Hi, restaurants and hotel kitchens keep asking us for an electric plancha with a gutter all round the plate that is rinsed with running water, so the cook can scrape off scraps and fat during service. I want a low module without legs that stands on a bench under the hood and stays connected. Plan on 300 a year. Parts and labour have to come in under €1,900 each, and I have €5,000 at most for dedicated tooling.

The bench space is 950 mm wide, 900 deep with the rear fittings, and 360 high. Keep it under 110 kg. Cooks need at least 600 x 450 mm of flat surface, at 250 °C within 20 minutes and adjustable up to 300 °C. It must take a full 40 kg pot, 40 cm across, anywhere on the plate, and a 250 N shove from a scraper. Rinsing may use 5 L/min at most. Scraps must come out without tools, a blocked drain must never flood the electrics, and dirty water must not get back into the mains. Our service people want to change elements and sensors without lifting the plate off.

Sites give us 400 V three-phase with neutral on a 16 A breaker, through a 13 mm five-core cable; water at 1 to 6 bar on a G1/2 thread; a 40 mm push-fit waste socket coming up from below; and an open gully under the bench. It has to pass EN 60335-1 and EN 60335-2-38. We're an ordinary catering-equipment shop with welding, machining, sheet-metal and tube work, and we have regular subcontractors for castings, pressings, mouldings, plating, enamel and heat treatment.

The designer's answer:

**What heat does to the plate**

The hot plate next to a wet, cold worktop decides the layout. Even the smallest plate allowed, 600 mm long, grows 600 x 12e-6 x 280 K = 2.0 mm on its way to 300 °C. Welded into the worktop and held, it would see 210,000 x 12e-6 x 280 = 700 MPa, so it would buckle or tear its seams. A gasket round a loose plate would have to survive that heat, fat and the scraper. I make the plate an island instead: it stands free inside the gutter and touches nothing wet.

The gutter's inner wall, a lip, stands 3 mm up into a 6 mm deep groove under the plate. Splash finds no straight way in, and the rim outside the groove drips into the gutter. The groove is 12 mm wide, with 6 mm free outside the lip and 4 mm inside. At 350 °C its inner edge moves out 314 x 12e-6 x 330 = 1.2 mm, which leaves 2.8.

I choose a plate of 700 x 500 x 15 mm. With gutter and lands the body is 850 wide. Stainless steel would need no coating, but it conducts heat about a third as well as mild steel and would show the elements as stripes. So it is S235, milled, ground and hard-chromed, with blind holes only, all from below. It weighs about 40 kg. A 20 mm plate would even out the heat better, but adds 13.7 kg and takes my estimate for the whole unit from 97 kg just past the 110 kg limit.

**Holding it down while it grows**

Four pillars at x ±280, y ±220 screw into the plate and stand on two cross rails. Their necks run in slots that point at the plate's middle, so it can grow but neither slide nor turn. Each pillar moves 356 x 12e-6 x 330 = 1.4 mm at 350 °C, and the slots give 3 mm each way. The nuts below stop on the necks, 0.3 mm short of clamping the rail.

The pot's centre can stand 150 mm and 50 mm off the middle. With about 53 kg of heater, the worst pillar then carries about 320 N and the worst rail end 300 N. That end is 127 mm from the pillar, so the moment is 38 N·m. The slotted rail section has about 1,660 mm³, which gives 23 MPa. A Z section bends askew, but even double that is small for 304.

A 250 N shove through the middle puts about 100 N on each neck. At the plate's edge, with play leaving three necks working, one can take 250 / (2 x 0.62) + 250 x 250 / (2 x 356) = 290 N, and I allow 320 N for a slanting shove at a corner. At 49 mm below the plate that is 15.7 N·m, and it takes 2.2 kN of preload over the hexagon's 7 mm half-width to keep the pillar from tipping. Heat can undo that preload: at 350 °C the 304 stud outgrows the S235 round it by 5e-6 x 330 = 0.17%, and at yield it is stretched only 210 / 200,000 = 0.11%. The pillars need a stronger steel that grows like the plate, and their preload must be worked out hot.

**Getting 7.5 kW into the steel**

Warming 40 kg by 230 K takes 40 x 480 x 230 = 4.4 MJ. Three 2,500 W elements supply that in 10 minutes before losses, and leave power for cold food. One per phase draws 2,500 / 230 = 10.9 A, inside the 16 A supply.

Elements hung in a gap below the plate would be simpler to fit. To radiate 7.5 kW from their 0.18 m² into a 300 °C plate, though, their sheaths would have to run near 730 °C. I buy them with a flat face and press them against the plate with twelve channel bars, two M6 screws each. About 2.3 m of heated tube per element gives roughly 4 W/cm².

Under them lie two 25 mm microporous boards in a sheet tray. At 300 K across them they pass about 0.035 x 0.245 x 300 / 0.025 = 100 W. The tray hangs from the plate on four spacers, and because it stays cooler it must not be clamped: it rests on shoulder screws in radial slots with 1.5 mm each way, against 0.8 mm of movement. It drops between the cross rails, so the elements can be reached with the plate in place. A well through tray and boards does the same for the two temperature bulbs.

**Gutter, rinse and a blocked drain**

One drawn bowl would be smooth and have few seams, but a die for a 774 x 580 mm opening doesn't fit in €5,000. The gutter is therefore laser-cut and folded 2 mm 304: two wide lands, two narrow ones, four rolled corners of 32 mm radius, a floor and the lip, TIG-welded and dressed. Most seams are straight or gently curved, so a torch and a polishing wheel reach them.

The floor falls 0.6°, or 8 mm, from left to right. Jets in the gutter would lie 38 mm below the worktop's top, where the water of a choked drain reaches them. So a spout at the left pours from 21 mm above the worktop, and the water runs both ways round the plate. The spout is a bent 10 x 1 mm tube, welded into a nozzle in the floor. If a scraper slips off the plate with 250 N, the feed pipe's 8 mm size would see 250 x 31 / 34 = 228 MPa at the nozzle, past the 210 or so at which 304 yields. The 10 mm tube sees 250 x 31 / 58 = 134 MPa, and pours at 1.3 m/s instead of 2.4. The water leaves through a sump at the right, which holds a lift-out strainer, and a 40 mm spigot with a 37 mm bore. The basket is 28 mm wide and passes the 37 mm gap between plate and wall.

I buy a check valve with a 4 L/min regulator. A separate 32 mm overflow ends over the gully, its rim 12 mm above the floor level at the drain. With both strainer and waste choked, 4 L/min over its 91 mm inner edge stands about 6 mm high, 25 mm below the lip's top.

**Body and controls**

Apart from the painted steel fascia, the panels are 1.5 mm 304, laser-cut and folded, with weld studs and clinch nuts inside so that no fastener shows on the sides. The controls sit 50 mm behind the worktop's front edge. The knob reaches out 30 mm, so it stays sheltered.

A bought three-pole thermostat switches all three phases itself. Its contacts are rated 16 A, which saves a contactor. A hand-reset limiter at 420 °C backs it up. The valves, switch, lamps, junction box, glands and pipe unions are catalogue parts too. The front cover, with all its controls, can be drawn forward on its wires. Air enters under its ledge and leaves at the top of the rear sheet.

**Order of assembly**

1. Weld, dress and passivate the worktop, then fit the nozzle, with the spout welded in, and the feed pipe on the bench.
2. Join base, sides and cross rails, and bolt the worktop on.
3. Slide the valve onto the feed pipe, fit the inlet pipe and pressure-test the unions.
4. Build the heater on the plate, face down. Turn it, lower it in with a vacuum lifter and fit the four pillar nuts.
5. Clamp the bulbs from below, then fit the wired front, rear sheet, knob and strainer.
6. Test for leaks, earth continuity, insulation and power.

**Check against the brief**

- Space: met. 850 wide, 813 deep over the cable gland, 357 high over the spout. That leaves 87 mm behind the gland, in which the cable has to turn down. The height is 315 mm to the worktop, 21 of air gap and 21 for the spout's bend.
- Mass: estimated 97 kg against 110, to be weighed.
- Surface: met, 696 x 496 mm flat inside the eased edges.
- 250 °C in 20 minutes: to be tested. I estimate 10 minutes in the middle and 14 for the plate's mean. The outer 60 mm has no element under it and lags.
- 300 °C: the dial goes to 350; holding it is to be tested.
- Pot: pillars and cross rails hold by the sums above. The side rails' 2 mm flanges, which carry the rail ends, have still to be worked out, also for a plate standing on three pillars.
- Scraper: not shown until the pillars' steel is changed and their preload worked out hot, as above. The shove also twists the open cross rails, which stand on one screw at each end; that is to be tested.
- Water: 4 L/min by the regulator's rating; the flow at 1 bar is to be tested.
- Scraps without tools: met, the 28 mm basket lifts out by its handle through the 37 mm gap.
- Blocked drain: missed so far. A choked strainer or waste is covered by calculation, to be tried with the waste plugged. The overflow has no strainer of its own; if scraps choke it as well, water can rise over the lip. Before release, a float switch below the lip's top must therefore cut off the water valve, and whether it stays free among fat and scraps, and bears the heat beside the plate when the gutter is dry, has to be tried. Its type and place have to be worked out first, and the model doesn't have it yet.
- Backflow: met. The brief asks the unit itself to guard the mains, and the spout ends 336 - 315 = 21 mm above the worktop, against the usual least air gap of 20 mm. The check valve is a second guard. Before release, the spout's rinsing round the plate has to be tried, and so has its splash, because water thrown into fat at 300 °C spits at the cook.
- Elements and sensors with the plate in place: the layout allows it; to be tried on the first unit.
- Site connections: met by 10.9 A on the 16 A breaker, a gland for 10 to 17 mm cable, a G1/2 inlet, 10 bar valves and a 40 mm spigot, with a hole in the bench under each of the two pipes.
- Standards: to be tested.
- Cost: not costed. The folded gutter, the thermostat without a contactor and the catalogue parts serve it. Nothing needs a press tool or mould. Parts and labour have yet to be priced against €1,900, and welding jigs against €5,000.

One more weak spot remains. A rim held fully and lagging by about 95 K reaches the yield point of S235, so I expect the plate to yield slightly on its first cold run to 350 °C. Its flatness must be measured after that run. This stays open: the rim's real lag has to be worked out, and if it comes near 95 K, the elements must reach further out or the warm-up be slowed.

design.py (build123d, millimetres) builds the pieces and their assembly, and ends with product, the parts list, where each made piece names the folder of its shop programs. Its other words: bodies: what moves as one, the first standing still; joins: how the copies of a body hold; joints: a tree, each at 0 in the pose drawn; holds_by: the pair that keeps a setting, or hand, or load; cables: drawn only; order: each copy with the way it comes from, and how far; show: about six seconds of the product at work; carries: the load of its use; yearly: how many are made in a year; spec: the ratings, loads, sizes and flows of such a product. Part 1 of 2:

FILE: design.py
"""Electric plancha: a chromed plate over three elements, in a gutter that is rinsed with water."""
from math import atan2, cos, degrees, radians, sin, tan

from build123d import *


# Body
W, D, H = 850, 800, 315
T, T2 = 1.5, 2  # sheet of the panels; of worktop, rails and tray
PLAY, GAP = 0.5, 1  # between fixed pieces; round those that are taken out
FRONT, REAR = -375, 387  # y of the posts and of the rear sheet
POST_W, POST_D = 45, 35
SKIRT, NOSE_R = 55, 16  # the worktop's edge
INNER, POST_X, BACK, EAVE = W / 2 - T, W / 2 - POST_W, REAR - T, H - SKIRT
BAY = 2 * (POST_X - GAP)  # width of what fits between the posts
BASE_LIP, UPSTAND = 30, 80  # the base's side and rear flanges
SIDE_STUDS = [(y, 17) for y in (-290, 20, 330)]  # y, z
REAR_SCREWS = [(x, z) for x in (-402, 402) for z in (95, 235)]
VENT, VENT_PITCH, VENTS = 6, 15, 44  # air goes in under the ledge and out at the rear
RAIL_Z, RAIL_L, RAIL_FLANGE, RAIL_X = 210, 670, 29.5, 407  # side rails and their holes
TOP_STUD_Y, SOCKET_HOLE = 315, 14  # the worktop's studs, and a way for the socket under each
CROSS_Y, CROSS_H, CROSS_IN, CROSS_OUT, CROSS_FOOT = 220, 40, 12, 17, 31  # cross rails: slots, height; edge, web and screws from the slots
STUD_HOLE, M5_HOLE = 8, 6.5  # wide, to take up what bends and welds stray
M4_HOLE, M6_HOLE, CLINCH_HOLE, GROMMET_HOLE = 4.5, 6.6, 6.4, 20

# Worktop and gutter
TOP_W = 2 * INNER - PLAY  # the sides are drawn up to it; a bead of silicone in each seam is left out
WELL_W, WELL_D, WELL_R = 774, 580, 32
WELL_H = 55  # at the drain
CORNER_X, CORNER_Y, FLOOR, WALL_H = WELL_W / 2 - WELL_R, WELL_D / 2 - WELL_R, H - WELL_H, WELL_H + T2
FALL, SEAM = 0.6, 0.2  # degrees: the floor is welded in between walls and lip, and falls 8 toward the drain; play of that seam
GUTTER = Pos(0, 0, FLOOR + WELL_W / 2 * tan(radians(FALL))) * Rot(Y=FALL)
LIP_W, LIP_D = 640, 470
LIP_H = 45  # its top stands 3 up in the plate's groove
REAR_RETURN, STOP_H = 25, 12  # the front land's return ends in a stop for the cover
TAB_X, TAB_L, TAB_W, TAB_Z = 371, 24, 52, WELL_H + 2  # the strainer's handle
DRAIN_X, BASKET_W, BASKET_L, BASKET_H = 369, 28, 100, 28  # the basket lifts straight out between plate and wall
BASKET_PLAY, BASKET_RIM, EAR, CRANK_Z = 2, 4, 10, 20  # the rim keeps its inner wall from catching under the floor
SLOT, SLOT_PITCH, SLOTS = 2.5, 6, 14
SUMP_W, SUMP_L, SUMP_H = 40, 120, 45
WASTE_D, WASTE_END, WASTE_LEAD, WASTE_CONE = 40, 5, 3, 15  # for a 40 mm push-fit socket (EN 1451) from below; lead-in for its seal
WASTE_ROOM = 15  # round both pipes in the base: takes the socket, and lets a weep fall clear
SUMP_Z = FLOOR - T2 - SUMP_H
# The overflow has its own way out, over an open gully, past a choked strainer or waste. It takes the 4 L/min with the water 25 under the lip's top.
OVERFLOW_D, OVERFLOW_X, OVERFLOW_Y, OVERFLOW_Z = 32, 348, 110, FLOOR + 12

# Plate and heater
PLATE_W, PLATE_D, PLATE_T, PLATE_R, PLATE_EDGE = 700, 500, 15, 5, 2
PLATE_Z = H - PLATE_T
GROOVE_W, GROOVE_H, GROOVE_OUT = 12, 6, 6  # over the lip: the rim outside it is a skirt, from which fat drips into the gutter
# Four pillars carry the plate in slots that point at its middle: it can grow, but neither slide nor lift.
PILLAR_X, PILLAR_AF, PILLAR_H, GROWTH = 280, 14, PLATE_Z - RAIL_Z - T2 - CROSS_H, 3
NECK_D, NECK_L = 9, T2 + 0.3  # the nut seats on the neck, just clear of the rail
M6_STUD, NUT_STUD, M6_RELIEF_D, M6_RELIEF_L = 8, 10, 4.6, 1.5  # threaded ends, in the plate and under the rail
NECK_Z, PILLARS = -PILLAR_H - NECK_L, [(i * PILLAR_X, j * CROSS_Y) for i in (-1, 1) for j in (-1, 1)]
TUBE, TUBE_H, RUN, LANE = 8.5, 7.5, 28, 50  # elements: two hairpins with a lane between them, pressed flat where they bear on the plate
LEG_X, LOOP_X, LEG_DROP, STRIP_DROP = -278, 285, 99, 22  # their cold legs pass through slab and tray
LEG_Y, ELEMENT_YS = LANE / 2 + RUN, [k * (LANE + 3 * RUN) for k in (-1, 0, 1)]
LEGS = [(LEG_X, y + j * LEG_Y) for y in ELEMENT_YS for j in (-1, 1)]
BAR_W, BAR_H, BAR_Y = 28, 12, (LANE + RUN) / 2  # pressure bars, with a screw in each hairpin
BARS = [(x, y) for x in (-230, -80, 80, 230) for y in ELEMENT_YS]
BAR_SCREWS = [(x, y + j * BAR_Y) for x, y in BARS for j in (-1, 1)]
SPACER_L, SPACERS = 50, [(x, y) for x in (-155, 155) for y in ELEMENT_YS[::2]]  # the tray hangs on them, and drops between the rails for service
# The tray stays cooler than the plate: it lies on the heads of shoulder screws (DIN 923), in slots that point at its middle.
SHOULDER_D, SHOULDER_L, SHOULDER_THREAD, TRAY_SLIDE = 8, 3, 9, 1.5
TRAY_W, TRAY_D, TRAY_H, TRAY_Z = 620, 410, SPACER_L + SHOULDER_L - PLAY, PLATE_Z - SPACER_L - SHOULDER_L
SLAB_L, SLAB_W, SLAB_T, SLAB_HOLE = 610, 200.5, 25, 14  # they cover the tray's whole floor
SHIELD_L, SHIELD_W = 120, 30  # a well through tray and slabs, which keeps the elements' heat off bulbs and capillaries
BULB_D, BULB_L, BULB_X, BULB_Y, CAPILLARY_X = 4.9, 90, -8, 6.5, 50
# Each bulb lies in a close pocket, 0.4 proud of the plate, and a groove lets its capillary out: width, depth, from x, to x
BED_X, BED_H = BULB_L / 2 - 1.5, 4.5
BEDS = [(5, BED_H, BULB_X - BED_X, BULB_X + BED_X), (3, 3.6, BULB_X + BED_X, CAPILLARY_X - 2)]
BULB_Z, CLAMP_Z = PLATE_Z + BED_H - BULB_D / 2, PLATE_Z + BED_H - BULB_D
CLAMP_XS, PLATE_EARTH = (BULB_X - 25, BULB_X + 25), Vector(100, 217, PLATE_Z)
M4_THREAD, M4_TAPS = 7.5, [*[(x, 0) for x in CLAMP_XS], (PLATE_EARTH.X, PLATE_EARTH.Y)]
M6_THREAD, M6_TAPS = 9.5, BAR_SCREWS + SPACERS + PILLARS
HOOD_X, HOOD_W, HOOD_L, HOOD_H = -255, 90, 400, 70  # vented cover of the element terminals, set in under the tray's flat floor
FLANGE, FLANGE_HOLE, HOOD_STUD_YS, HOOD_VENTS = 24, 13, (-120, 120), 8  # fixing flanges of the boxes
HOOD_STUD_X, HOOD_ENTRY = HOOD_X + HOOD_W / 2 + FLANGE_HOLE, Vector(HOOD_X + HOOD_W / 2, 150, TRAY_Z - 45)

# Front
FASCIA_Y, FASCIA_LOW, FASCIA_HIGH = -350, 66, 240
LEDGE_LOW, LEDGE_HIGH = 30, 56
COVER_Y, PANEL_BACK = FASCIA_Y + T, FASCIA_Y + 2 * T
SILL_Y, SILL_SCREW_Z, COVER_SCREW_Y, COVER_SCREW_XS = -332, 15, -362, (-300, 300)
RUNNER_W, RUNNER_L = 25, 36  # the cover's ledge stands on them when its screws are out
KNOB_Z, LAMP_X, LAMP_Z, SWITCH_X = 125, 60, 150, 158
KNOB_D, KNOB_GAP, KNOB_RIM, KNOB_CONE, KNOB_H = 58, 1.5, 3, 13.5, 28.5
GRIP_AF, GRIP_ROOT, GRIP_EDGE = 30, 34, 1.5
POINTER_D, POINTER_SINK = 5, 1.4  # a groove that tapers out toward the rim
RECESS_D, RECESS_H, KNOB_BORE, SET_Z = 42, 3, 20, 16.5
SPINDLE, SPINDLE_FLAT, SPINDLE_L, STAT_SPAN = 6, 4.6, 23, 28  # 6 mm D spindle, M4 at 28
DIAL_FROM, DIAL_TO, DIAL_STEPS, KNOB_SET = 75, 270, 25, 180
TICK_R, TICK_LONG, TICK_SHORT, TICK_W, TICK_DEPTH = 30, 4, 2, 0.6, 0.3
SWITCH_HOLE, LAMP_HOLE, SWITCH_TURN = 22.3, 12.2, 45  # 22 mm operator, M12 lamps
BOX_X, BOX_Z, BOX_W, BOX_H, BOX_D = 90, 140, 370, 100, 80  # control box
BOX_ENTRY_XS = (100, 30, 190)  # capillaries, switched wires, supply
BOX_STUDS = [(BOX_X + i * 140, BOX_Z + j * (BOX_H / 2 + FLANGE_HOLE)) for i in (-1, 1) for j in (-1, 1)]
LIMITER, FUSE = [Vector(BOX_X + BOX_W / 2, PANEL_BACK + BOX_D / 2, z) for z in (120, 165)]  # in the box's end wall, reached from the front
FASCIA_STUDS = [(x, z) for x in (-350, 350) for z in (90, 215)]
STAT_D, STAT_TAB, STAT_PITCH, STAT_ROW = 35, 9, 14, 9  # thermostat and limiter

# Water and supply
G14, G14_PITCH = 13.16, 1.337  # G1/4 ports (ISO 228)
G12, G12_PITCH, G12_L = 20.955, 1.814, 20  # G1/2 male inlet (ISO 228)
PIPE, PIPE_WALL, PIPE_R, UNION_L, SOCKET = 8, 1, 30, 24, 12
WATER_X, WATER_Z, VALVE_Y, VALVE_W, VALVE_L, CHECK_L = -366, 45, -225, 24, 40, 40
VALVE_HOLES, BRACKET_STUDS = [(y, -13) for y in (-10, 10)], [(-32, y) for y in (-24, 10)]
VALVE_SLIDE = SOCKET + 2  # slots let the valve slide onto the feed pipe
PLUG = Vector(29, 14, 34)  # where the leads enter the coil's plug, from the valve's middle
NOZZLE_AF, NOZZLE_HEX, NOZZLE_D, NOZZLE_SIDE, NOZZLE_H = 24, 4, 18, 11, 15
SHANK, SHANK_PITCH, SHANK_L, RELIEF_D, RELIEF_L = 20, 1.5, 24, 17.6, 3
SPIGOT, NOZZLE_NUT = 2.5, 10  # the spigot centres the sealing ring on the hole
THREAD_TOP = -SPIGOT - RELIEF_L
PORT_THREAD, PORT_DRILL, PORT_DEPTH, BORE, VALVE_BORE, RING_T = 11.5, 11.8, 14.5, 6, 5, 1.5
RISER = Plane(GUTTER).to_local_coords(Vector(WATER_X, 0, WATER_Z))  # the feed pipe rises square to the gutter's floor
NOZZLE, CHECK_Y, INLET_X = GUTTER * Pos(RISER.X, 0, RING_T), VALVE_Y + VALVE_L / 2, WATER_X + 2 * PIPE_R
SPOUT_D, SPOUT_R, SPOUT_FOOT, AIR_GAP = 10, 16, 5, 21  # the spout ends a full air gap above the worktop, where no flood reaches it
SPOUT_END = H + AIR_GAP - NOZZLE.position.Z  # from the nozzle's seat
INLET_END, VALVE_END = BACK - T - UNION_L + SOCKET, VALVE_Y - VALVE_L / 2 - UNION_L + SOCKET
FEED_START, FEED_H = CHECK_Y + CHECK_L + UNION_L - SOCKET, RING_T - RISER.Z - SHANK_L - UNION_L + SOCKET
LOOP_Y = VALVE_END - 3 * PIPE
JBOX_X, JBOX, JBOX_H, JBOX_WALL, JBOX_STUD, JBOX_SCREW = 230, 110, 60, 2.5, 42, 48  # junction box
JBOX_Y, ENTRY_X, ENTRY_Z = BACK - T - JBOX / 2, 18, 22
POLE, POLE_L, GLAND_D, GLAND_Z = 8, 42, 25, 32
BOND_X, BOND_Z = 140, 40
BASE_EARTH, LEAD_EARTH, COVER_EARTH = Vector(270, 200, T), Vector(70, 320, T), Vector(105, PANEL_BACK, 112)
LUG_T, LUG_L, LUG_AXIS, STUD_FLANGE, WASHER_T = 1.7, 15.75, 2.4, 1, 0.5
CLIPS, CLIP_ARM, CLIP_AXIS, CLIP_T = [Vector(x, -40, T + STUD_FLANGE) for x in (200, -100)], 12.5, 6.4, 1.6  # harness clips

UP, DOWN = (Align.CENTER, Align.CENTER, Align.MIN), (Align.CENTER, Align.CENTER, Align.MAX)
X, Y, Z = Vector(1, 0, 0), Vector(0, 1, 0), Vector(0, 0, 1)


def at(point, way):
    """A place whose z axis points that way."""
    return Plane(point, z_dir=way).location


def fold(plane, width, t, *points, radii=None):
    """Sheet with bends of inside radius t: the points trace one face, the metal lies left of them."""
    p = [Vector(q) for q in points]
    left = [Vector(), *[Z.cross(b - a).normalized() for a, b in zip(p, p[1:])], Vector()]
    with BuildPart() as sheet:
        with BuildSketch(plane):
            with BuildLine():
                FilletPolyline([q + (a + b) * t / 2 / (1 + a.dot(b)) for q, a, b in zip(p, left, left[1:])], radius=radii or 1.5 * t)
            trace(line_width=t)
        extrude(amount=width / 2, both=True)
    return sheet.part


def pan(w, d, h, t, x_flanges=(0, 0), y_flanges=(0, 0)):
    """An open box on z = 0, with relieved corners, and flanges turned outward at its rim."""
    with BuildPart() as box:
        for plane, across, along, (a, b) in ((Plane.XZ, w / 2, d, x_flanges), (Plane.YZ, d / 2, w, y_flanges)):
            first = [(-across - a, h - t), (-across, h - t)] if a else [(-across, h)]
            last = [(across, h - t), (across + b, h - t)] if b else [(across, h)]
            add(fold(plane, along - 5 * t, t, *first, (-across, 0), (across, 0), *last))
    return box.part


def pins(d, points, way=Z, length=6):
    """Cutters for holes through a sheet."""
    return [at(p, way) * Cylinder(d / 2, length, mode=Mode.PRIVATE) for p in points]


def hexagon(af, low, high):
    with BuildPart() as bar:
        with BuildSketch(Plane.XY.offset(low)):
            RegularPolygon(af / 2, 6, major_radius=False)
        extrude(amount=high - low)
    return bar.part


def turned(*profile):
    """A round body about z from its (radius, z) outline."""
    with BuildPart() as body:
        with BuildSketch(Plane.XZ):
            Polygon(*profile, align=None)
        revolve(axis=Axis.Z)
    return body.part


def rod(d, low, high):
    return turned((0, low), (d / 2, low), (d / 2, high), (0, high))


def drilled(d, depth, start=0, angle=140):
    """A blind hole along +z that ends in the drill's point."""
    return turned((0, start), (d / 2, start), (d / 2, depth), (0, depth + d / 2 / tan(radians(angle / 2))))


def pipe(path, d=PIPE):
    with BuildPart() as tube:
        with BuildSketch(Plane(path @ 0, z_dir=path % 0)):
            Circle(d / 2)
            Circle(d / 2 - PIPE_WALL, mode=Mode.SUBTRACT)
        sweep(path=path)
    return tube.part


# Worktop: the lands have their top face on z = 0


def wide_land(edge_r, turn_in):
    edge, wall = -D / 2, -WELL_D / 2
    with BuildPart() as land:
        add(fold(Plane.YZ, TOP_W, T2, (-CORNER_Y, 0), (edge, 0), (edge, -SKIRT), (edge + turn_in, -SKIRT), radii=(edge_r - T2 / 2, 1.5 * T2)))
        with BuildSketch():
            RectangleRounded(WELL_W, WELL_D, WELL_R)
            Rectangle(2 * CORNER_X, WELL_D + 4 * T2)
            with Locations([(i * (CORNER_X + T2 / 2), wall - T2) for i in (-1, 1)]):
                SlotOverall(4 * T2, T2, rotation=90)  # bend reliefs, which the corners' welds fill
        extrude(amount=-T2, mode=Mode.SUBTRACT)
        add(fold(Plane.YZ, 2 * CORNER_X, T2, (wall, -WALL_H), (wall, 0), (wall - 3 * T2, 0)))
    return land.part


def make_front_land():
    with BuildPart() as land:
        add(wide_land(NOSE_R, D / 2 + PANEL_BACK - T2))
        add(fold(Plane.YZ, BAY - 20, T2, (PANEL_BACK - 3 * T2, -SKIRT), (PANEL_BACK, -SKIRT), (PANEL_BACK, -SKIRT - STOP_H)))
        add(pins(CLINCH_HOLE, [(x, COVER_SCREW_Y, -SKIRT) for x in COVER_SCREW_XS]), mode=Mode.SUBTRACT)
    return land.part


def make_rear_land():
    return wide_land(2 * T2, REAR_RETURN)


def make_side_land():
    return fold(Plane.XZ, 2 * CORNER_Y, T2, (TOP_W / 2, 0), (WELL_W / 2, 0), (WELL_W / 2, -WALL_H))


def make_gutter_corner():
    with BuildPart() as corner:
        with BuildSketch(Plane.XZ):
            with Locations((WELL_R, 0)):
                Rectangle(T2, WALL_H - T2, align=Align.MIN)
        revolve(axis=Axis.Z, revolution_arc=90)
    return corner.part


def make_gutter_floor():
    with BuildPart() as floor:
        with BuildSketch():
            RectangleRounded(WELL_W - SEAM, WELL_D - SEAM, WELL_R)
            RectangleRounded(LIP_W + SEAM, LIP_D + SEAM, 2 * T2, mode=Mode.SUBTRACT)
            with Locations((DRAIN_X, 0)):
                RectangleRounded(BASKET_W + 2 * BASKET_PLAY, BASKET_L + 2 * BASKET_PLAY, 1, mode=Mode.SUBTRACT)
            with Locations((OVERFLOW_X, OVERFLOW_Y)):
                Circle((OVERFLOW_D + SEAM) / 2, mode=Mode.SUBTRACT)
            with Locations((RISER.X, 0)):
                Circle((SHANK + PLAY) / 2, mode=Mode.SUBTRACT)
        extrude(amount=-T2)
    return floor.part


def make_gutter_lip():
    x, y = LIP_W / 2, LIP_D / 2
    return fold(Plane.XY.offset(LIP_H / 2), LIP_H, T2, (-x, 0), (-x, -y), (x, -y), (x, 0))


def make_sump():
    with BuildPart() as sump:
        with BuildSketch():
            RectangleRounded(SUMP_W, SUMP_L, 2 * T2)
            RectangleRounded(SUMP_W - 2 * T2, SUMP_L - 2 * T2, T2, mode=Mode.SUBTRACT)
        extrude(amount=SUMP_H + T2)
        split(bisect_by=Plane(Pos(WELL_W / 2 - DRAIN_X, 0, SUMP_H) * Rot(Y=FALL)), keep=Keep.BOTTOM)
    return sump.part


def make_sump_floor():
    with BuildPart() as floor:
        with BuildSketch():
            RectangleRounded(SUMP_W + 2 * T2, SUMP_L + 2 * T2, 3 * T2)
            Circle(WASTE_D / 2 - T, mode=Mode.SUBTRACT)
        extrude(amount=-T2)
    return floor.part


def make_waste_pipe():
    r, top = WASTE_D / 2, SUMP_Z - T2
    return turned((r - T, top), (r - T, WASTE_END), (r - WASTE_LEAD * tan(radians(WASTE_CONE)), WASTE_END), (r, WASTE_END + WASTE_LEAD), (r, top))


def make_overflow_pipe():
    r = OVERFLOW_D / 2
    return turned((r - T, OVERFLOW_Z), (r - T, WASTE_END), (r, WASTE_END), (r, OVERFLOW_Z))


def make_strainer():
    """Hangs in the sump by two ears; z = 0 is the gutter's floor."""
    x, y, low, handle = BASKET_W / 2, BASKET_L / 2, -BASKET_H, TAB_X - DRAIN_X
    with BuildPart() as basket:
        add(fold(Plane.XZ, BASKET_L - 5 * T, T, (-x, BASKET_RIM), (-x, low), (x, low), (x, CRANK_Z), (handle, CRANK_Z + x - handle),
                 (handle, TAB_Z), (handle + TAB_L, TAB_Z)))
        with Locations([(handle, j * (TAB_W + y) / 2, BASKET_RIM) for j in (-1, 1)]):
            Box(2 * TAB_L, y, TAB_Z, align=UP, mode=Mode.SUBTRACT)  # narrows the handle
        add(fold(Plane.YZ, BASKET_W - 5 * T, T, (-y - EAR, 0), (-y, 0), (-y, low), (y, low), (y, 0), (y + EAR, 0)))
        for plane, count, reach in ((Plane.YZ, SLOTS, x), (Plane.XZ, 3, y)):
            with BuildSketch(plane):
                with Locations((0, low / 2)), GridLocations(SLOT_PITCH, 0, count, 1):
                    SlotOverall(BASKET_H - 10 * T, SLOT, rotation=90)
            extrude(amount=reach, both=True, mode=Mode.SUBTRACT)
        with BuildSketch(Plane.XY.offset(low)):
            with GridLocations(0, SLOT_PITCH, 1, SLOTS):
                SlotOverall(BASKET_W - 10 * T, SLOT)
        extrude(amount=T, mode=Mode.SUBTRACT)
    return basket.part


# Body


def make_right_side():
    high = EAVE - T  # the post and the rear flange end under a bend relief
    with BuildPart() as side:
        add(fold(Plane.XY.offset(high / 2), high, T, (POST_X, FRONT + POST_D), (POST_X, FRONT), (W / 2, FRONT), (W / 2, BACK), (POST_X, BACK)))
        with BuildSketch(Plane.YZ.offset(INNER)) as cheek:  # closes the end of the worktop
            with Locations((0, H - SKIRT / 2)):
                Rectangle(D, SKIRT)
            nose = cheek.vertices().group_by(Axis.Y)[-1].sort_by(Axis.X)[0]
            others = [v for v in cheek.vertices() if v != nose]
            fillet(nose, NOSE_R)
            fillet(others, 2 * T2)
            with Locations(((FRONT + BACK) / 2, EAVE)):
                Rectangle(BACK - FRONT - 6 * T, 2 * T)
        extrude(amount=T)
        with Locations((POST_X, FRONT, 0)):
            Box(3 * T, POST_D, T + PLAY, align=Align.MIN, mode=Mode.SUBTRACT)  # the base runs on under the post
        add(pins(CLINCH_HOLE, [(x, BACK, z) for x, z in REAR_SCREWS], Y), mode=Mode.SUBTRACT)
    return side.part


def make_left_side():
    return mirror(make_right_side(), Plane.YZ)


def make_side_rail():
    tip, top = INNER - RAIL_FLANGE, H - T2
    with BuildPart() as rail:
        add(fold(Plane.XZ, RAIL_L, T2, (tip, RAIL_Z), (INNER, RAIL_Z), (INNER, top), (tip, top)))
        add(pins(STUD_HOLE, [(RAIL_X, j * TOP_STUD_Y, top) for j in (-1, 1)]), mode=Mode.SUBTRACT)
        add(pins(SOCKET_HOLE, [(RAIL_X, j * TOP_STUD_Y, RAIL_Z) for j in (-1, 1)]), mode=Mode.SUBTRACT)
        add(pins(M5_HOLE, [(RAIL_X, j * (CROSS_Y + CROSS_FOOT), RAIL_Z) for j in (-1, 1)]), mode=Mode.SUBTRACT)
    return rail.part

def make_cross_rail():
    """A Z section, open below the pillars' nuts."""
    web, top = CROSS_OUT - T2, CROSS_H - T2
    with BuildPart() as rail:
        add(fold(Plane.YZ, 2 * (INNER - 3 * T2), T2, (-CROSS_IN, top), (web, top), (web, 0), (CROSS_FOOT + CROSS_IN, 0)))
        add(pins(CLINCH_HOLE, [(i * RAIL_X, CROSS_FOOT, 0) for i in (-1, 1)]), mode=Mode.SUBTRACT)
        with BuildSketch(Plane.XY.offset(top)):
            with Locations([Pos(x, 0) * Rot(Z=degrees(atan2(y, x))) for x, y in PILLARS if y > 0]):
                SlotCenterToCenter(2 * GROWTH, NECK_D + PLAY)
        extrude(amount=T2, mode=Mode.SUBTRACT)
    return rail.part

def make_base():
    first, last = FRONT + POST_D + T, BACK - 3 * T
    with BuildPart() as base:
        add(fold(Plane.YZ, BAY, T, (FRONT, 0), (BACK, 0), (BACK, UPSTAND)))
        add(fold(Plane.XZ.offset(-(first + last) / 2), last - first, T, (-INNER, BASE_LIP), (-INNER, 0), (INNER, 0), (INNER, BASE_LIP)))
        with Locations((0, first, 0)):
            Box(2 * (INNER - 3 * T), POST_D - 2 * T, T, align=(Align.CENTER, Align.MAX, Align.MIN))  # shuts the posts from below
        add(pins(STUD_HOLE, [(i * INNER, y, z) for i in (-1, 1) for y, z in SIDE_STUDS], X), mode=Mode.SUBTRACT)
        for d, x, y in ((WASTE_D, DRAIN_X, 0), (OVERFLOW_D, OVERFLOW_X, OVERFLOW_Y)):
            add(pins(d + 2 * WASTE_ROOM, [(x, y, 0)]), mode=Mode.SUBTRACT)
        for d, x, z in ((round(G12), INLET_X, WATER_Z), (GLAND_D, JBOX_X, GLAND_Z)):
            add(pins(d + PLAY, [(x, BACK, z)], Y), mode=Mode.SUBTRACT)
    return base.part


def make_sill():
    under = LEDGE_LOW - PLAY - T
    with BuildPart() as sill:
        add(fold(Plane.YZ, BAY, T, (0, under - T), (0, T), (20, T)))
        for i in (-1, 1):
            add(fold(Plane.YZ.offset(i * (BAY - RUNNER_W) / 2), RUNNER_W, T, (-RUNNER_L, under), (0, under), (0, under - 3 * T)))
        add(pins(CLINCH_HOLE, [(x, 0, SILL_SCREW_Z) for x in COVER_SCREW_XS], Y), mode=Mode.SUBTRACT)
    return sill.part


def make_rear_sheet():
    low, high = UPSTAND - 10, EAVE - T
    with BuildPart() as sheet:
        with BuildSketch():
            with Locations((0, (low + high) / 2)):
                RectangleRounded(W - 4 * T, high - low, 2)
            with Locations(REAR_SCREWS):
                Circle(M5_HOLE / 2, mode=Mode.SUBTRACT)
            with Locations((0, high - 45)), GridLocations(2 * VENT_PITCH, 0, VENTS // 2, 1):
                SlotOverall(50, VENT, rotation=90, mode=Mode.SUBTRACT)
        extrude(amount=T)
    return sheet.part


# Plate and heater


def bed(width, length):
    """A round-bottomed groove that opens downward."""
    with BuildPart() as groove:
        with BuildSketch():
            SlotCenterToCenter(length, width)
        extrude(amount=-width)
        with BuildSketch():
            SlotCenterToCenter(length, width)
            split(bisect_by=Plane.XZ, keep=Keep.BOTTOM)
        revolve(axis=Axis.X, revolution_arc=180)
    return groove.part


def lip_groove():
    w, d = LIP_W + 2 * GROOVE_OUT, LIP_D + 2 * GROOVE_OUT
    with BuildPart() as groove:
        with BuildSketch():
            RectangleRounded(w, d, GROOVE_OUT + T2)
            RectangleRounded(w - 2 * GROOVE_W, d - 2 * GROOVE_W, 1, mode=Mode.SUBTRACT)
        extrude(amount=GROOVE_H)
    return groove.part


def make_cooking_plate():
    with BuildPart() as plate:
        with BuildSketch():
            RectangleRounded(PLATE_W, PLATE_D, PLATE_R)
        extrude(amount=PLATE_T)
        fillet(plate.edges().group_by(Axis.Z)[-1], PLATE_EDGE)
        add(lip_groove(), mode=Mode.SUBTRACT)
        for width, depth, start, end in BEDS:
            with Locations([((start + end) / 2, j * BULB_Y, depth - width / 2) for j in (-1, 1)]):
                add(bed(width, end - start), mode=Mode.SUBTRACT)
        for points, d, pitch, depth in ((M6_TAPS, 6, 1, M6_THREAD), (M4_TAPS, 4, 0.7, M4_THREAD)):
            with Locations(points):
                add([rod(d, 0, depth), drilled(d - pitch, depth + 2 * pitch)], mode=Mode.SUBTRACT)
    return plate.part


def make_plate_pillar():
    """M6 at both ends; z = 0 is the plate's underside."""
    with BuildPart() as pillar:
        add([hexagon(PILLAR_AF, -PILLAR_H, 0), rod(NECK_D, NECK_Z, -PILLAR_H)])
        for place, length in ((Pos(), M6_STUD), (at((0, 0, NECK_Z), -Z), NUT_STUD)):
            add(place * turned((0, 0), (M6_RELIEF_D / 2, 0), (M6_RELIEF_D / 2, M6_RELIEF_L), (3, M6_RELIEF_L), (3, length - 0.5), (2.5, length), (0, length)))
    return pillar.part


def make_heater_tray():
    with BuildPart() as tray:
        add(pan(TRAY_W, TRAY_D, TRAY_H, T2))
        add(pins(SLAB_HOLE, LEGS), mode=Mode.SUBTRACT)
        with BuildSketch():
            RectangleRounded(SHIELD_L - 2 * T2, SHIELD_W - 2 * T2, T2)
            with Locations([Pos(x, y) * Rot(Z=degrees(atan2(y, x))) for x, y in SPACERS]):
                SlotCenterToCenter(2 * TRAY_SLIDE, SHOULDER_D + PLAY)
        extrude(amount=T2, mode=Mode.SUBTRACT)
    return tray.part


def make_sensor_well():
    with BuildPart() as well:
        with BuildSketch():
            RectangleRounded(SHIELD_L, SHIELD_W, 2 * T2)
            RectangleRounded(SHIELD_L - 2 * T2, SHIELD_W - 2 * T2, T2, mode=Mode.SUBTRACT)
        extrude(amount=TRAY_H - T2)
    return well.part


def make_pressure_bar():
    """A channel whose back presses the four runs of one element against the plate, and lets them grow lengthwise."""
    x = BAR_W / 2
    with BuildPart() as bar:
        add(fold(Plane.XZ, 2 * (LEG_Y + TUBE), T2, (x, -BAR_H), (x, 0), (-x, 0), (-x, -BAR_H)))
        add(pins(M6_HOLE, [(0, j * BAR_Y, 0) for j in (-1, 1)]), mode=Mode.SUBTRACT)
    return bar.part


def make_bulb_clamp():
    """Bears on the two bulbs alone, and presses them into their pockets."""
    with BuildPart() as clamp:
        with BuildSketch():
            RectangleRounded(BULB_L, 2 * BULB_Y + 7, 2)
            with Locations([(x - BULB_X, 0) for x in CLAMP_XS]):
                Circle(M4_HOLE / 2, mode=Mode.SUBTRACT)
        extrude(amount=-T2)
    return clamp.part


def make_terminal_cover():
    with BuildPart() as hood:
        add(pan(HOOD_W, HOOD_L, HOOD_H, T, x_flanges=(0, FLANGE)))
        add(pins(STUD_HOLE, [(HOOD_STUD_X - HOOD_X, y, HOOD_H) for y in HOOD_STUD_YS]), mode=Mode.SUBTRACT)
        add(pins(GROMMET_HOLE, [HOOD_ENTRY - (HOOD_X, 0, TRAY_Z - HOOD_H)], X), mode=Mode.SUBTRACT)
        for plane in (Plane.XY, Plane((HOOD_W / 2 - T, 0, HOOD_H / 2), x_dir=Z, z_dir=X)):
            with BuildSketch(plane), GridLocations(0, 2 * VENT_PITCH, 1, HOOD_VENTS):
                SlotOverall(40, VENT)  # air comes in through the floor, and leaves by the inboard wall
            extrude(amount=T, mode=Mode.SUBTRACT)
    return hood.part


# Front


def control_holes(more=0):
    """The holes that fascia and cover share, in x and z; the fascia's locate lamps and switch, the cover's are wider."""
    with BuildSketch() as holes:
        with Locations((0, KNOB_Z)):
            Circle(5)
            with GridLocations(STAT_SPAN, 0, 2, 1):
                Circle(M4_HOLE / 2)
        with Locations((-LAMP_X, LAMP_Z), (LAMP_X, LAMP_Z)):
            Circle((LAMP_HOLE + more) / 2)
        with Locations((SWITCH_X, LAMP_Z)):
            Circle((SWITCH_HOLE + more) / 2)
            Rectangle(3.2 + more, 13 + more, align=(Align.CENTER, Align.MIN))  # the operator's key
    return holes.sketch


def make_control_cover():
    foot = SILL_Y - T
    with BuildPart() as cover:
        add(fold(Plane.YZ, BAY, T, (FRONT, EAVE - T), (COVER_Y, EAVE - T), (COVER_Y, LEDGE_HIGH), (FRONT, LEDGE_HIGH),
                 (FRONT, LEDGE_LOW), (foot, LEDGE_LOW), (foot, 2 * T)))
        with BuildSketch(Plane.XZ.offset(-PANEL_BACK)):
            add(control_holes(PLAY))
            with Locations(BOX_STUDS + FASCIA_STUDS):
                Circle(STUD_HOLE / 2)
        extrude(amount=T, mode=Mode.SUBTRACT)
        with BuildSketch(Plane.XY.offset(LEDGE_LOW)):
            with Locations((0, (FRONT + foot) / 2)), GridLocations(VENT_PITCH, 0, VENTS, 1):
                SlotOverall(24, VENT, rotation=90)
        extrude(amount=T, mode=Mode.SUBTRACT)
        with Locations([(i * BAY / 2, foot - 2 * T, 0) for i in (-1, 1)]):
            Box(2 * (RUNNER_W + GAP), 4 * T, LEDGE_LOW + T, align=(Align.CENTER, Align.MIN, Align.MIN), mode=Mode.SUBTRACT)  # for the runners
        add(pins(M5_HOLE, [(x, COVER_SCREW_Y, EAVE) for x in COVER_SCREW_XS]), mode=Mode.SUBTRACT)
        add(pins(M5_HOLE, [(x, foot, SILL_SCREW_Z) for x in COVER_SCREW_XS], Y), mode=Mode.SUBTRACT)
    return cover.part


def dial_ticks():
    """Clockwise angle and length of each tick: off, then every 10 C."""
    step = (DIAL_TO - DIAL_FROM) / DIAL_STEPS
    return [(0, TICK_LONG)] + [(DIAL_FROM + i * step, TICK_SHORT if i % 5 else TICK_LONG) for i in range(DIAL_STEPS + 1)]


def make_fascia():
    with BuildPart() as fascia:
        with BuildSketch():
            with Locations((0, (FASCIA_LOW + FASCIA_HIGH) / 2)):
                RectangleRounded(BAY, FASCIA_HIGH - FASCIA_LOW, 1)
            add(control_holes(), mode=Mode.SUBTRACT)
        extrude(amount=-T)
        with BuildSketch():
            for angle, length in dial_ticks():
                with Locations(Pos(0, KNOB_Z) * Rot(Z=-angle) * Pos(0, TICK_R + length / 2)):
                    Rectangle(TICK_W, length)
        extrude(amount=-TICK_DEPTH, mode=Mode.SUBTRACT)
    return fascia.part


def make_control_box():
    with BuildPart() as box:
        add(pan(BOX_W, BOX_H, BOX_D, T, y_flanges=(FLANGE, FLANGE)))
        add(pins(STUD_HOLE, [(x - BOX_X, z - BOX_Z, BOX_D) for x, z in BOX_STUDS]), mode=Mode.SUBTRACT)
        add(pins(GROMMET_HOLE, [(x - BOX_X, 0, 0) for x in BOX_ENTRY_XS]), mode=Mode.SUBTRACT)
        for d, p in ((10, LIMITER), (12, FUSE)):
            add(pins(d + PLAY, [(BOX_W / 2, p.Z - BOX_Z, BOX_D / 2)], X), mode=Mode.SUBTRACT)
    return box.part


def pointer_line():
    """Middle of the pointer's round groove, at the grip and at the rim."""
    root, rim = Vector(0, -GRIP_ROOT / 2, KNOB_CONE), Vector(0, -KNOB_D / 2, KNOB_RIM)
    down = (rim - root).normalized()
    out = down.cross(X)
    return root + down + out * (POINTER_D / 2 - POINTER_SINK), rim - down + out * POINTER_D / 2


def make_knob():
    start, end = pointer_line()
    with BuildPart() as knob:
        add(turned((0, RECESS_H), (RECESS_D / 2, RECESS_H), (RECESS_D / 2, 0), (KNOB_D / 2 - 0.5, 0), (KNOB_D / 2, 0.5),
                   (KNOB_D / 2, KNOB_RIM), (GRIP_ROOT / 2, KNOB_CONE), (0, KNOB_CONE)))
        with BuildSketch(Plane.XY.offset(KNOB_CONE)):
            RegularPolygon(GRIP_AF / 2, 8, major_radius=False, rotation=22.5)
        extrude(amount=KNOB_H - KNOB_CONE)
        chamfer(knob.edges().group_by(Axis.Z)[-1], GRIP_EDGE)
        with Locations(at(start, end - start)):
            Sphere(POINTER_D / 2, mode=Mode.SUBTRACT)
            Cylinder(POINTER_D / 2, (end - start).length, align=UP, mode=Mode.SUBTRACT)
        add(drilled(SPINDLE, KNOB_BORE + 1), mode=Mode.SUBTRACT)
        add(at((0, 0, SET_Z), -Y) * rod(4, 0, GRIP_AF), mode=Mode.SUBTRACT)  # M4, onto the spindle's flat
    return knob.part


# Water


def make_nozzle():
    """Holds the spout; M20 x 1.5 through the floor, G1/4 below."""
    r, s = NOZZLE_D / 2, SHANK / 2
    with BuildPart() as nozzle:
        with BuildSketch(Plane.XZ):
            with BuildLine():
                Polyline((0, NOZZLE_H), (0, -SHANK_L), (s - 1, -SHANK_L), (s, 1 - SHANK_L), (s, THREAD_TOP), (RELIEF_D / 2, THREAD_TOP),
                         (RELIEF_D / 2, -SPIGOT), (s, -SPIGOT), (s, 0), (r, 0), (r, NOZZLE_SIDE))
                TangentArc((0, NOZZLE_H), (r, NOZZLE_SIDE), tangent=(1, 0))
            make_face()
        revolve(axis=Axis.Z)
        add(hexagon(NOZZLE_AF, 0, NOZZLE_HEX))
        add([rod(G14, -SHANK_L, PORT_THREAD - SHANK_L), drilled(PORT_DRILL, PORT_DEPTH - SHANK_L, -SHANK_L),
             rod(BORE, -SHANK_L, NOZZLE_H), rod(SPOUT_D, SPOUT_FOOT, NOZZLE_H + 1)], mode=Mode.SUBTRACT)
    return nozzle.part


def make_spout():
    """Rises from the nozzle and turns down over the gutter; z = 0 is the nozzle's seat."""
    with BuildLine() as path:
        rise = Line((0, 0, SPOUT_FOOT), (0, 0, SPOUT_END))
        TangentArc(rise @ 1, (0, 2 * SPOUT_R, SPOUT_END), tangent=rise % 1)
    return pipe(path.wire(), SPOUT_D)


def make_valve_bracket():
    """About the valve's middle."""
    x, low = -VALVE_W / 2, T - WATER_Z
    with BuildPart() as bracket:
        add(fold(Plane.XZ, 72, T2, (x - 32, low), (x, low), (x, 0)))
        add(pins(M4_HOLE, [(x, y, z) for y, z in VALVE_HOLES], X), mode=Mode.SUBTRACT)
        with BuildSketch(Plane.XY.offset(low)):
            with Locations([(x, y + VALVE_SLIDE / 2) for x, y in BRACKET_STUDS]):
                SlotCenterToCenter(VALVE_SLIDE, STUD_HOLE, rotation=90)
        extrude(amount=T2, mode=Mode.SUBTRACT)
    return bracket.part


def make_inlet_pipe():
    with BuildLine() as path:
        run = Line((2 * PIPE_R, INLET_END), (2 * PIPE_R, LOOP_Y))
        loop = TangentArc(run @ 1, (0, LOOP_Y), tangent=run % 1)
        Line(loop @ 1, (0, VALVE_END))
    return pipe(path.wire())


def make_feed_pipe():
    with BuildLine() as path:
        FilletPolyline((0, FEED_START, 0), (0, 0, 0), (0, 0, FEED_H), radius=PIPE_R)
    return pipe(path.wire())


# Bought units


def make_heating_element():
    """Four runs; z = 0 is their flat face, which lies on the plate."""
    top, low = TUBE / 2 - TUBE_H, -LEG_DROP
    turns = [(LOOP_X, -LEG_Y), (LOOP_X, -LANE / 2), (-LOOP_X, -LANE / 2), (-LOOP_X, LANE / 2), (LOOP_X, LANE / 2), (LOOP_X, LEG_Y)]
    with BuildPart() as element:
        with BuildLine() as path:
            FilletPolyline((LEG_X, -LEG_Y, low + 17), (LEG_X, -LEG_Y, top), *[(x, y, top) for x, y in turns],
                           (LEG_X, LEG_Y, top), (LEG_X, LEG_Y, low + 17), radius=(RUN - 1) / 2)
        with BuildSketch(Plane(path.wire() @ 0, z_dir=path.wire() % 0)):
            Circle(TUBE / 2)
        sweep(path=path.wire())
        split(bisect_by=Plane.XY, keep=Keep.BOTTOM)
        with Locations((LEG_X, 0, -STRIP_DROP)):
            Box(20, 2 * LEG_Y + 20, T, align=UP)  # ties the legs
        with Locations((LEG_X, -LEG_Y, low), (LEG_X, LEG_Y, low)):
            add(rod(TUBE - 1, 10, 17))  # ceramic bead
            Box(6.3, 0.8, 10, align=UP)
    return element.part


def make_refractory_slab():
    with BuildPart() as slab:
        with BuildSketch():
            Rectangle(SLAB_L, SLAB_W, align=(Align.CENTER, Align.MIN))
            Rectangle(SHIELD_L + 4 * GAP, SHIELD_W + 4 * GAP, mode=Mode.SUBTRACT)
            with Locations([(x, y) for x, y in LEGS + SPACERS if y > 0]):
                Circle(SLAB_HOLE / 2, mode=Mode.SUBTRACT)
        extrude(amount=SLAB_T / 2, both=True)
    return slab.part


def make_tray_spacer():
    with BuildPart() as spacer:
        add([hexagon(10, -SPACER_L, 0), rod(6, 0, M6_STUD)])
        add(rod(6, -SPACER_L, 12 - SPACER_L), mode=Mode.SUBTRACT)
    return spacer.part


def make_tray_screw():
    """Its shoulder seats on the spacer, so the head carries the tray without clamping it."""
    with BuildPart() as screw:
        add([rod(13, 0, 3.1), rod(SHOULDER_D, -SHOULDER_L, 0), rod(6, -SHOULDER_L - SHOULDER_THREAD, -SHOULDER_L)])
        with Locations((0, 0, 3.1)):
            Box(13, 1.6, 1.6, align=DOWN, mode=Mode.SUBTRACT)
    return screw.part


def switch_block():
    """A three-pole capillary switch behind z = 0, with six 6.3 mm tabs."""
    with BuildPart() as block:
        Box(44, 36, STAT_D, align=DOWN)
        fillet(block.edges().filter_by(Axis.Z), 3)
        with Locations((0, 0, -STAT_D)), GridLocations(STAT_PITCH, 2 * STAT_ROW, 3, 2):
            Box(6.3, 0.8, STAT_TAB, align=DOWN)
    return block.part


def make_thermostat():
    with BuildPart() as stat:
        add(switch_block())
        add(rod(SPINDLE + 0.1, -10, 0), mode=Mode.SUBTRACT)
        with GridLocations(STAT_SPAN, 0, 2, 1):
            add(rod(4, -6, 0), mode=Mode.SUBTRACT)
    return stat.part


def make_thermostat_spindle():
    with BuildPart() as spindle:
        add(rod(SPINDLE - 0.05, -10, SPINDLE_L))
        with Locations((0, SPINDLE / 2 - SPINDLE_FLAT, SPINDLE_L)):
            Box(SPINDLE, SPINDLE, 14, align=(Align.CENTER, Align.MAX, Align.MAX), mode=Mode.SUBTRACT)
    return spindle.part


def make_limiter():
    with BuildPart() as limiter:
        add([switch_block(), rod(10, 0, 9), rod(5, 9, 13)])  # threaded bush and reset button
    return limiter.part


def make_bulb():
    with BuildPart() as bulb:
        Cylinder(BULB_D / 2, BULB_L)
        fillet(bulb.edges().filter_by(GeomType.CIRCLE), 2)
    return bulb.part

def make_lamp():
    with BuildPart() as lamp:
        add(turned((0, -30), (6, -30), (6, 0), (7.5, 0), (7.5, 3), (6.5, 4), (3.5, 4), (3.5, 0), (0, 0)))
        with Locations((0, 0, -30)), GridLocations(6, 0, 2, 1):
            Box(0.8, 4.8, 8, align=DOWN)
    return lamp.part


def make_lens():
    with BuildPart() as lens:
        Cylinder(3.5, 4, align=UP)
        fillet(lens.edges().group_by(Axis.Z)[-1], 1.2)
    return lens.part


def make_switch_collar():
    with BuildPart() as collar:
        add(turned((0, -16), (11, -16), (11, 0), (15, 0), (15, 12), (14, 13), (13.1, 13), (13.1, 6), (0, 6)))
        with Locations((0, 11.5)):
            Box(3, 2.4, 2.5, align=DOWN)  # key
    return collar.part


def make_switch_lever():
    with BuildPart() as lever:
        add(rod(26, 6, 13.5))
        with BuildSketch(Plane.XY.offset(13.5)):
            with Locations((0, -4.5)):
                SlotOverall(37, 5, rotation=90)
        extrude(amount=14)
        fillet(lever.edges().group_by(Axis.Z)[-1], 1)
    return lever.part


def make_switch_contacts():
    with BuildPart() as contacts:
        with Locations((0, 0, -16)):
            Box(30, 34, 8)
        add(hexagon(27, -12, -2 * T))  # the carrier's nut clamps the panel
        add(rod(22, -17, 0), mode=Mode.SUBTRACT)
        with Locations((0, 0, -20)), GridLocations(20, 0, 2, 1):
            Box(10, 40, 25, align=DOWN)
        with Locations((0, 0, -45)), GridLocations(20, 30, 2, 2):
            Cylinder(3, 6, mode=Mode.SUBTRACT)  # screw terminals
    return contacts.part

def make_solenoid_valve():
    with BuildPart() as valve:
        with Locations((0, 0, -4)):
            Box(VALVE_W, VALVE_L, 32)
        add([rod(14, 12, 18), hexagon(14, 50, 56), at((VALVE_W / 2, 0, 0), X) * rod(10, 0, 8), at((VALVE_W / 2, 0, 0), X) * hexagon(20, 8, 20)])
        with Locations((0, 0, 18)):
            Box(30, 36, 32, align=UP)  # coil
        with Locations(at(PLUG, Y)):
            Box(28, 28, 28, align=DOWN)  # sealed plug over the coil's tabs, and its gland
            add(rod(16, 0, 12))
            add(rod(8, 0, 12), mode=Mode.SUBTRACT)
        add([at((0, j * VALVE_L / 2, 0), -j * Y) * rod(G14, 0, 11) for j in (-1, 1)], mode=Mode.SUBTRACT)
        add(pins(VALVE_BORE, [(0, 0, 0)], Y, VALVE_L), mode=Mode.SUBTRACT)
        add([at((-VALVE_W / 2, y, z), X) * rod(4, 0, 10) for y, z in VALVE_HOLES], mode=Mode.SUBTRACT)
    return valve.part


def make_check_valve():
    with BuildPart() as valve:
        add([rod(G14, -9, 0), hexagon(19, 0, CHECK_L)])
        add([rod(BORE, -9, CHECK_L), rod(G14, CHECK_L - 11, CHECK_L)], mode=Mode.SUBTRACT)
    return valve.part


def make_union():
    with BuildPart() as union:
        add([rod(G14, -9, 0), hexagon(17, 0, 6), rod(12, 6, 10), hexagon(14, 10, UNION_L)])
        add([rod(BORE, -9, UNION_L), rod(PIPE, UNION_L - SOCKET, UNION_L)], mode=Mode.SUBTRACT)
    return union.part


def make_inlet_connector():
    with BuildPart() as inlet:
        add([rod(G12, 0, G12_L), hexagon(27, -6, 0), rod(12, -10, -6), hexagon(14, -UNION_L, -10)])
        add([rod(BORE, -UNION_L, 0), rod(14, 0, G12_L), rod(PIPE, -UNION_L, SOCKET - UNION_L)], mode=Mode.SUBTRACT)
    return inlet.part


def make_junction_box():
    corners = [(i * JBOX_SCREW, j * JBOX_SCREW) for i in (-1, 1) for j in (-1, 1)]
    with BuildPart() as box:
        Box(JBOX, JBOX, JBOX_H, align=UP)
        chamfer(box.edges().group_by(Axis.Z)[0], T)
        with Locations((0, 0, JBOX_WALL)):
            Box(JBOX - 2 * JBOX_WALL, JBOX - 2 * JBOX_WALL, JBOX_H, align=UP, mode=Mode.SUBTRACT)
        with Locations(corners):
            add(rod(11, JBOX_WALL, JBOX_H))
            add(rod(4, JBOX_H - 12, JBOX_H), mode=Mode.SUBTRACT)
        with Locations([at((i * ENTRY_X, -JBOX / 2, ENTRY_Z - T), -Y) for i in (-1, 1)]):
            add([hexagon(22, 0, 5), rod(20, 5, 16)])  # outgoing glands
            add(rod(12, -JBOX_WALL, 16), mode=Mode.SUBTRACT)
        add(pins(GLAND_D + PLAY, [(0, JBOX / 2, GLAND_Z - T)], Y), mode=Mode.SUBTRACT)
        add(pins(STUD_HOLE, [(i * JBOX_STUD, 0, 0) for i in (-1, 1)]), mode=Mode.SUBTRACT)
    return box.part


def make_junction_lid():
    with BuildPart() as lid:
        Box(JBOX, JBOX, JBOX_WALL, align=UP)
        with GridLocations(2 * JBOX_SCREW, 2 * JBOX_SCREW, 2, 2):
            Cylinder(M4_HOLE / 2, JBOX_WALL, align=UP, mode=Mode.SUBTRACT)
    return lid.part


def make_terminal_block():
    """L1, L2, L3, N and earth on a 35 mm rail."""
    with BuildPart() as block:
        Box(60, 35, 7.5, align=UP)
        with Locations((0, 0, 7.5)), GridLocations(POLE, 0, 5, 1):
            Box(POLE - 0.4, POLE_L, 32, align=UP)
            with Locations([at((0, j * POLE_L / 2, ENTRY_Z - T - JBOX_WALL - 7.5), Y) for j in (-1, 1)]):
                Cylinder(2.5, 12, mode=Mode.SUBTRACT)
    return block.part


def make_cable_gland():
    with BuildPart() as gland:
        add([rod(GLAND_D, -8, 0), hexagon(29, 0, 6.5), rod(GLAND_D, 6.5, 7.5), hexagon(29, 7.5, 17), turned((0, 17), (14, 17), (13, 24), (9, 27), (0, 27))])
        add(rod(13, -8, 27), mode=Mode.SUBTRACT)
    return gland.part


def make_grommet():
    bore, r, rim = 7.5, GROMMET_HOLE / 2, 12.5
    return turned((bore, 2), (rim, 2), (rim, 0), (r, 0), (r, -T), (rim, -T), (rim, -T - 2), (bore, -T - 2))


def make_ring_terminal(d, bore=3.1):
    with BuildPart() as lug:
        with BuildSketch():
            Circle(4.25)
            Rectangle(LUG_L - 7.5, 4, align=(Align.MIN, Align.CENTER))
            Circle(d / 2 + 0.15, mode=Mode.SUBTRACT)
        extrude(amount=LUG_T)
        add(at((LUG_L, 0, LUG_AXIS), -X) * rod(bore + 1.6, 0, 9))
        add(at((LUG_L, 0, LUG_AXIS), -X) * rod(bore, 0, 7), mode=Mode.SUBTRACT)
    return lug.part


def make_lock_washer():
    return turned((2.15, 0), (4, 0), (4, WASHER_T), (2.15, WASHER_T))


def make_fuse_holder():
    with BuildPart() as holder:
        add(turned((0, -32), (5, -32), (5, -12), (6, -12), (6, 0), (7.5, 0), (7.5, 3), (5.5, 3), (5.5, 11), (0, 11)))
        with Locations((0, 0, -32)), GridLocations(6, 0, 2, 1):
            Box(0.8, 4.8, 8, align=DOWN)
    return holder.part


def make_p_clip():
    with BuildPart() as clip:  # band and lining as one
        with BuildSketch(Plane.XZ):
            Rectangle(CLIP_ARM + 6, CLIP_T, align=Align.MIN)
            with Locations((0, CLIP_AXIS)):
                Circle(6.3)
                Circle(4, mode=Mode.SUBTRACT)
        extrude(amount=6, both=True)
        add(pins(5.3, [(CLIP_ARM, 0, 0)]), mode=Mode.SUBTRACT)
    return clip.part


def make_weld_stud(d, length):
    r = d / 2
    return turned((0, 0), (r + 0.75, 0), (r + 0.75, 0.75), (r + 0.5, 1), (r - 0.25, 1), (r - 0.25, 2), (r, 2), (r, length - 0.5), (r - 0.5, length), (0, length))


def make_nut(d, af, high, flange=0):
    with BuildPart() as nut:
        add(hexagon(af, 0, high))
        if flange:
            add(rod(flange, 0, 1))
        add(rod(d, 0, high), mode=Mode.SUBTRACT)
    return nut.part


def make_clinch_nut():
    return turned((2.5, -0.9), (3.2, -0.9), (3.2, 0), (4.35, 0), (4.35, 2), (2.5, 2))


def make_screw(d, length, head, high, crown, key):
    with BuildPart() as screw:
        add(turned((0, -length), (d / 2, -length), (d / 2, 0), (head / 2, 0), (head / 2, high / 3), (crown / 2, high), (0, high)))
        add(hexagon(key, high / 2, high), mode=Mode.SUBTRACT)
    return screw.part


def make_set_screw():
    with BuildPart() as screw:
        add(rod(4, -12, 0))
        add(hexagon(2, -2.3, 0), mode=Mode.SUBTRACT)
    return screw.part


def make_sealing_ring():
    return turned((10.1, 0), (12, 0), (12, RING_T), (10.1, RING_T))


# Weld studs, by what they hold: the copy that carries them, their way, what the nut clamps, their places
STUDS = {
    "left": ("Left side-1", X, T, [(-INNER, y, z) for y, z in SIDE_STUDS]),
    "right": ("Right side-1", -X, T, [(INNER, y, z) for y, z in SIDE_STUDS]),
    "front land": ("Front land-1", -Z, T2, [(i * RAIL_X, -TOP_STUD_Y, H - T2) for i in (-1, 1)]),
    "rear land": ("Rear land-1", -Z, T2, [(i * RAIL_X, TOP_STUD_Y, H - T2) for i in (-1, 1)]),
    "terminal cover": ("Heater tray-1", -Z, T, [(HOOD_STUD_X, y, TRAY_Z) for y in HOOD_STUD_YS]),
    "fascia": ("Fascia-1", Y, T, [(x, COVER_Y, z) for x, z in FASCIA_STUDS]),
    "control box": ("Fascia-1", Y, 2 * T, [(x, COVER_Y, z) for x, z in BOX_STUDS]),
    "valve": ("Base-1", Z, T2, [(WATER_X + x, VALVE_Y + y, T) for x, y in BRACKET_STUDS]),
    "junction box": ("Base-1", Z, JBOX_WALL, [(JBOX_X + i * JBOX_STUD, JBOX_Y, T) for i in (-1, 1)]),
    "base earth": ("Base-1", Z, STUD_FLANGE + 2 * LUG_T, [BASE_EARTH]),
    "plate earth": ("Base-1", Z, STUD_FLANGE + 2 * LUG_T, [LEAD_EARTH]),
    "cover earth": ("Control cover-1", Y, STUD_FLANGE + LUG_T, [COVER_EARTH]),
    "clips": ("Base-1", Z, STUD_FLANGE + CLIP_T, [p + (CLIP_ARM, 0, -STUD_FLANGE) for p in CLIPS]),
}
# M5 screws in clinch nuts: the copy that carries the nuts, the way the heads look, the grip, the heads' seats
SCREWS = {
    "front rail": ("Cross rail-1", -Z, 2 * T2, [(i * RAIL_X, -CROSS_Y - CROSS_FOOT, RAIL_Z) for i in (-1, 1)]),
    "rear rail": ("Cross rail-2", -Z, 2 * T2, [(i * RAIL_X, CROSS_Y + CROSS_FOOT, RAIL_Z) for i in (-1, 1)]),
    "rear left": ("Left side-1", Y, 2 * T, [(x, REAR, z) for x, z in REAR_SCREWS if x < 0]),
    "rear right": ("Right side-1", Y, 2 * T, [(x, REAR, z) for x, z in REAR_SCREWS if x > 0]),
    "cover top": ("Front land-1", -Z, T + T2, [(x, COVER_SCREW_Y, EAVE - T) for x in COVER_SCREW_XS]),
    "cover foot": ("Sill-1", -Y, 2 * T, [(x, SILL_Y - T, SILL_SCREW_Z) for x in COVER_SCREW_XS]),
}
BOX_BACK = PANEL_BACK + BOX_D
SMALL_SCREWS = {
    "thermostat": ("Thermostat-1", -Y, 2 * T, [(i * STAT_SPAN / 2, FASCIA_Y, KNOB_Z) for i in (-1, 1)]),
    "valve": ("Solenoid valve-1", -X, T2, [(WATER_X - VALVE_W / 2 - T2, VALVE_Y + y, WATER_Z + z) for y, z in VALVE_HOLES]),
    "bulbs": ("Cooking plate-1", -Z, T2, [(x, 0, CLAMP_Z - T2) for x in CLAMP_XS]),
    "plate earth": ("Cooking plate-1", -Z, LUG_T + WASHER_T, [PLATE_EARTH - Z * (LUG_T + WASHER_T)]),
}
LID_SCREWS = {
    "lid": ("Junction box-1", Z, JBOX_WALL, [(JBOX_X + i * JBOX_SCREW, JBOX_Y + j * JBOX_SCREW, T + JBOX_H + JBOX_WALL) for i in (-1, 1) for j in (-1, 1)]),
}


def rows(table):
    return [(key, host, way, grip, Vector(p)) for key, (host, way, grip, points) in table.items() for p in points]


def on_front(x, z, y=FASCIA_Y):
    """A place on the front: x to the right, y up, z toward the cook."""
    return Pos(x, y, z) * Rot(X=90)


def on_rear(x, z, y=BACK):
    return Pos(x, y, z) * Rot(X=-90)


def on_end(point):
    """A place on the control box's right end: x to the rear, y up, z outward."""
    return Plane(point, x_dir=Y, z_dir=X).location


if __name__ == "__main__":
    half = Rot(Z=180)
    side_land, corner, lip, side_rail = make_side_land(), make_gutter_corner(), make_gutter_lip(), make_side_rail()
    cross_rail, bar, slab, element = make_cross_rail(), make_pressure_bar(), make_refractory_slab(), make_heating_element()
    bulb, lamp, union, grommet, lug = make_bulb(), make_lamp(), make_union(), make_grommet(), make_ring_terminal(5)
    stud, nut, clinch_nut = make_weld_stud(5, 12), make_nut(5, 8, 5, 11.8), make_clinch_nut()
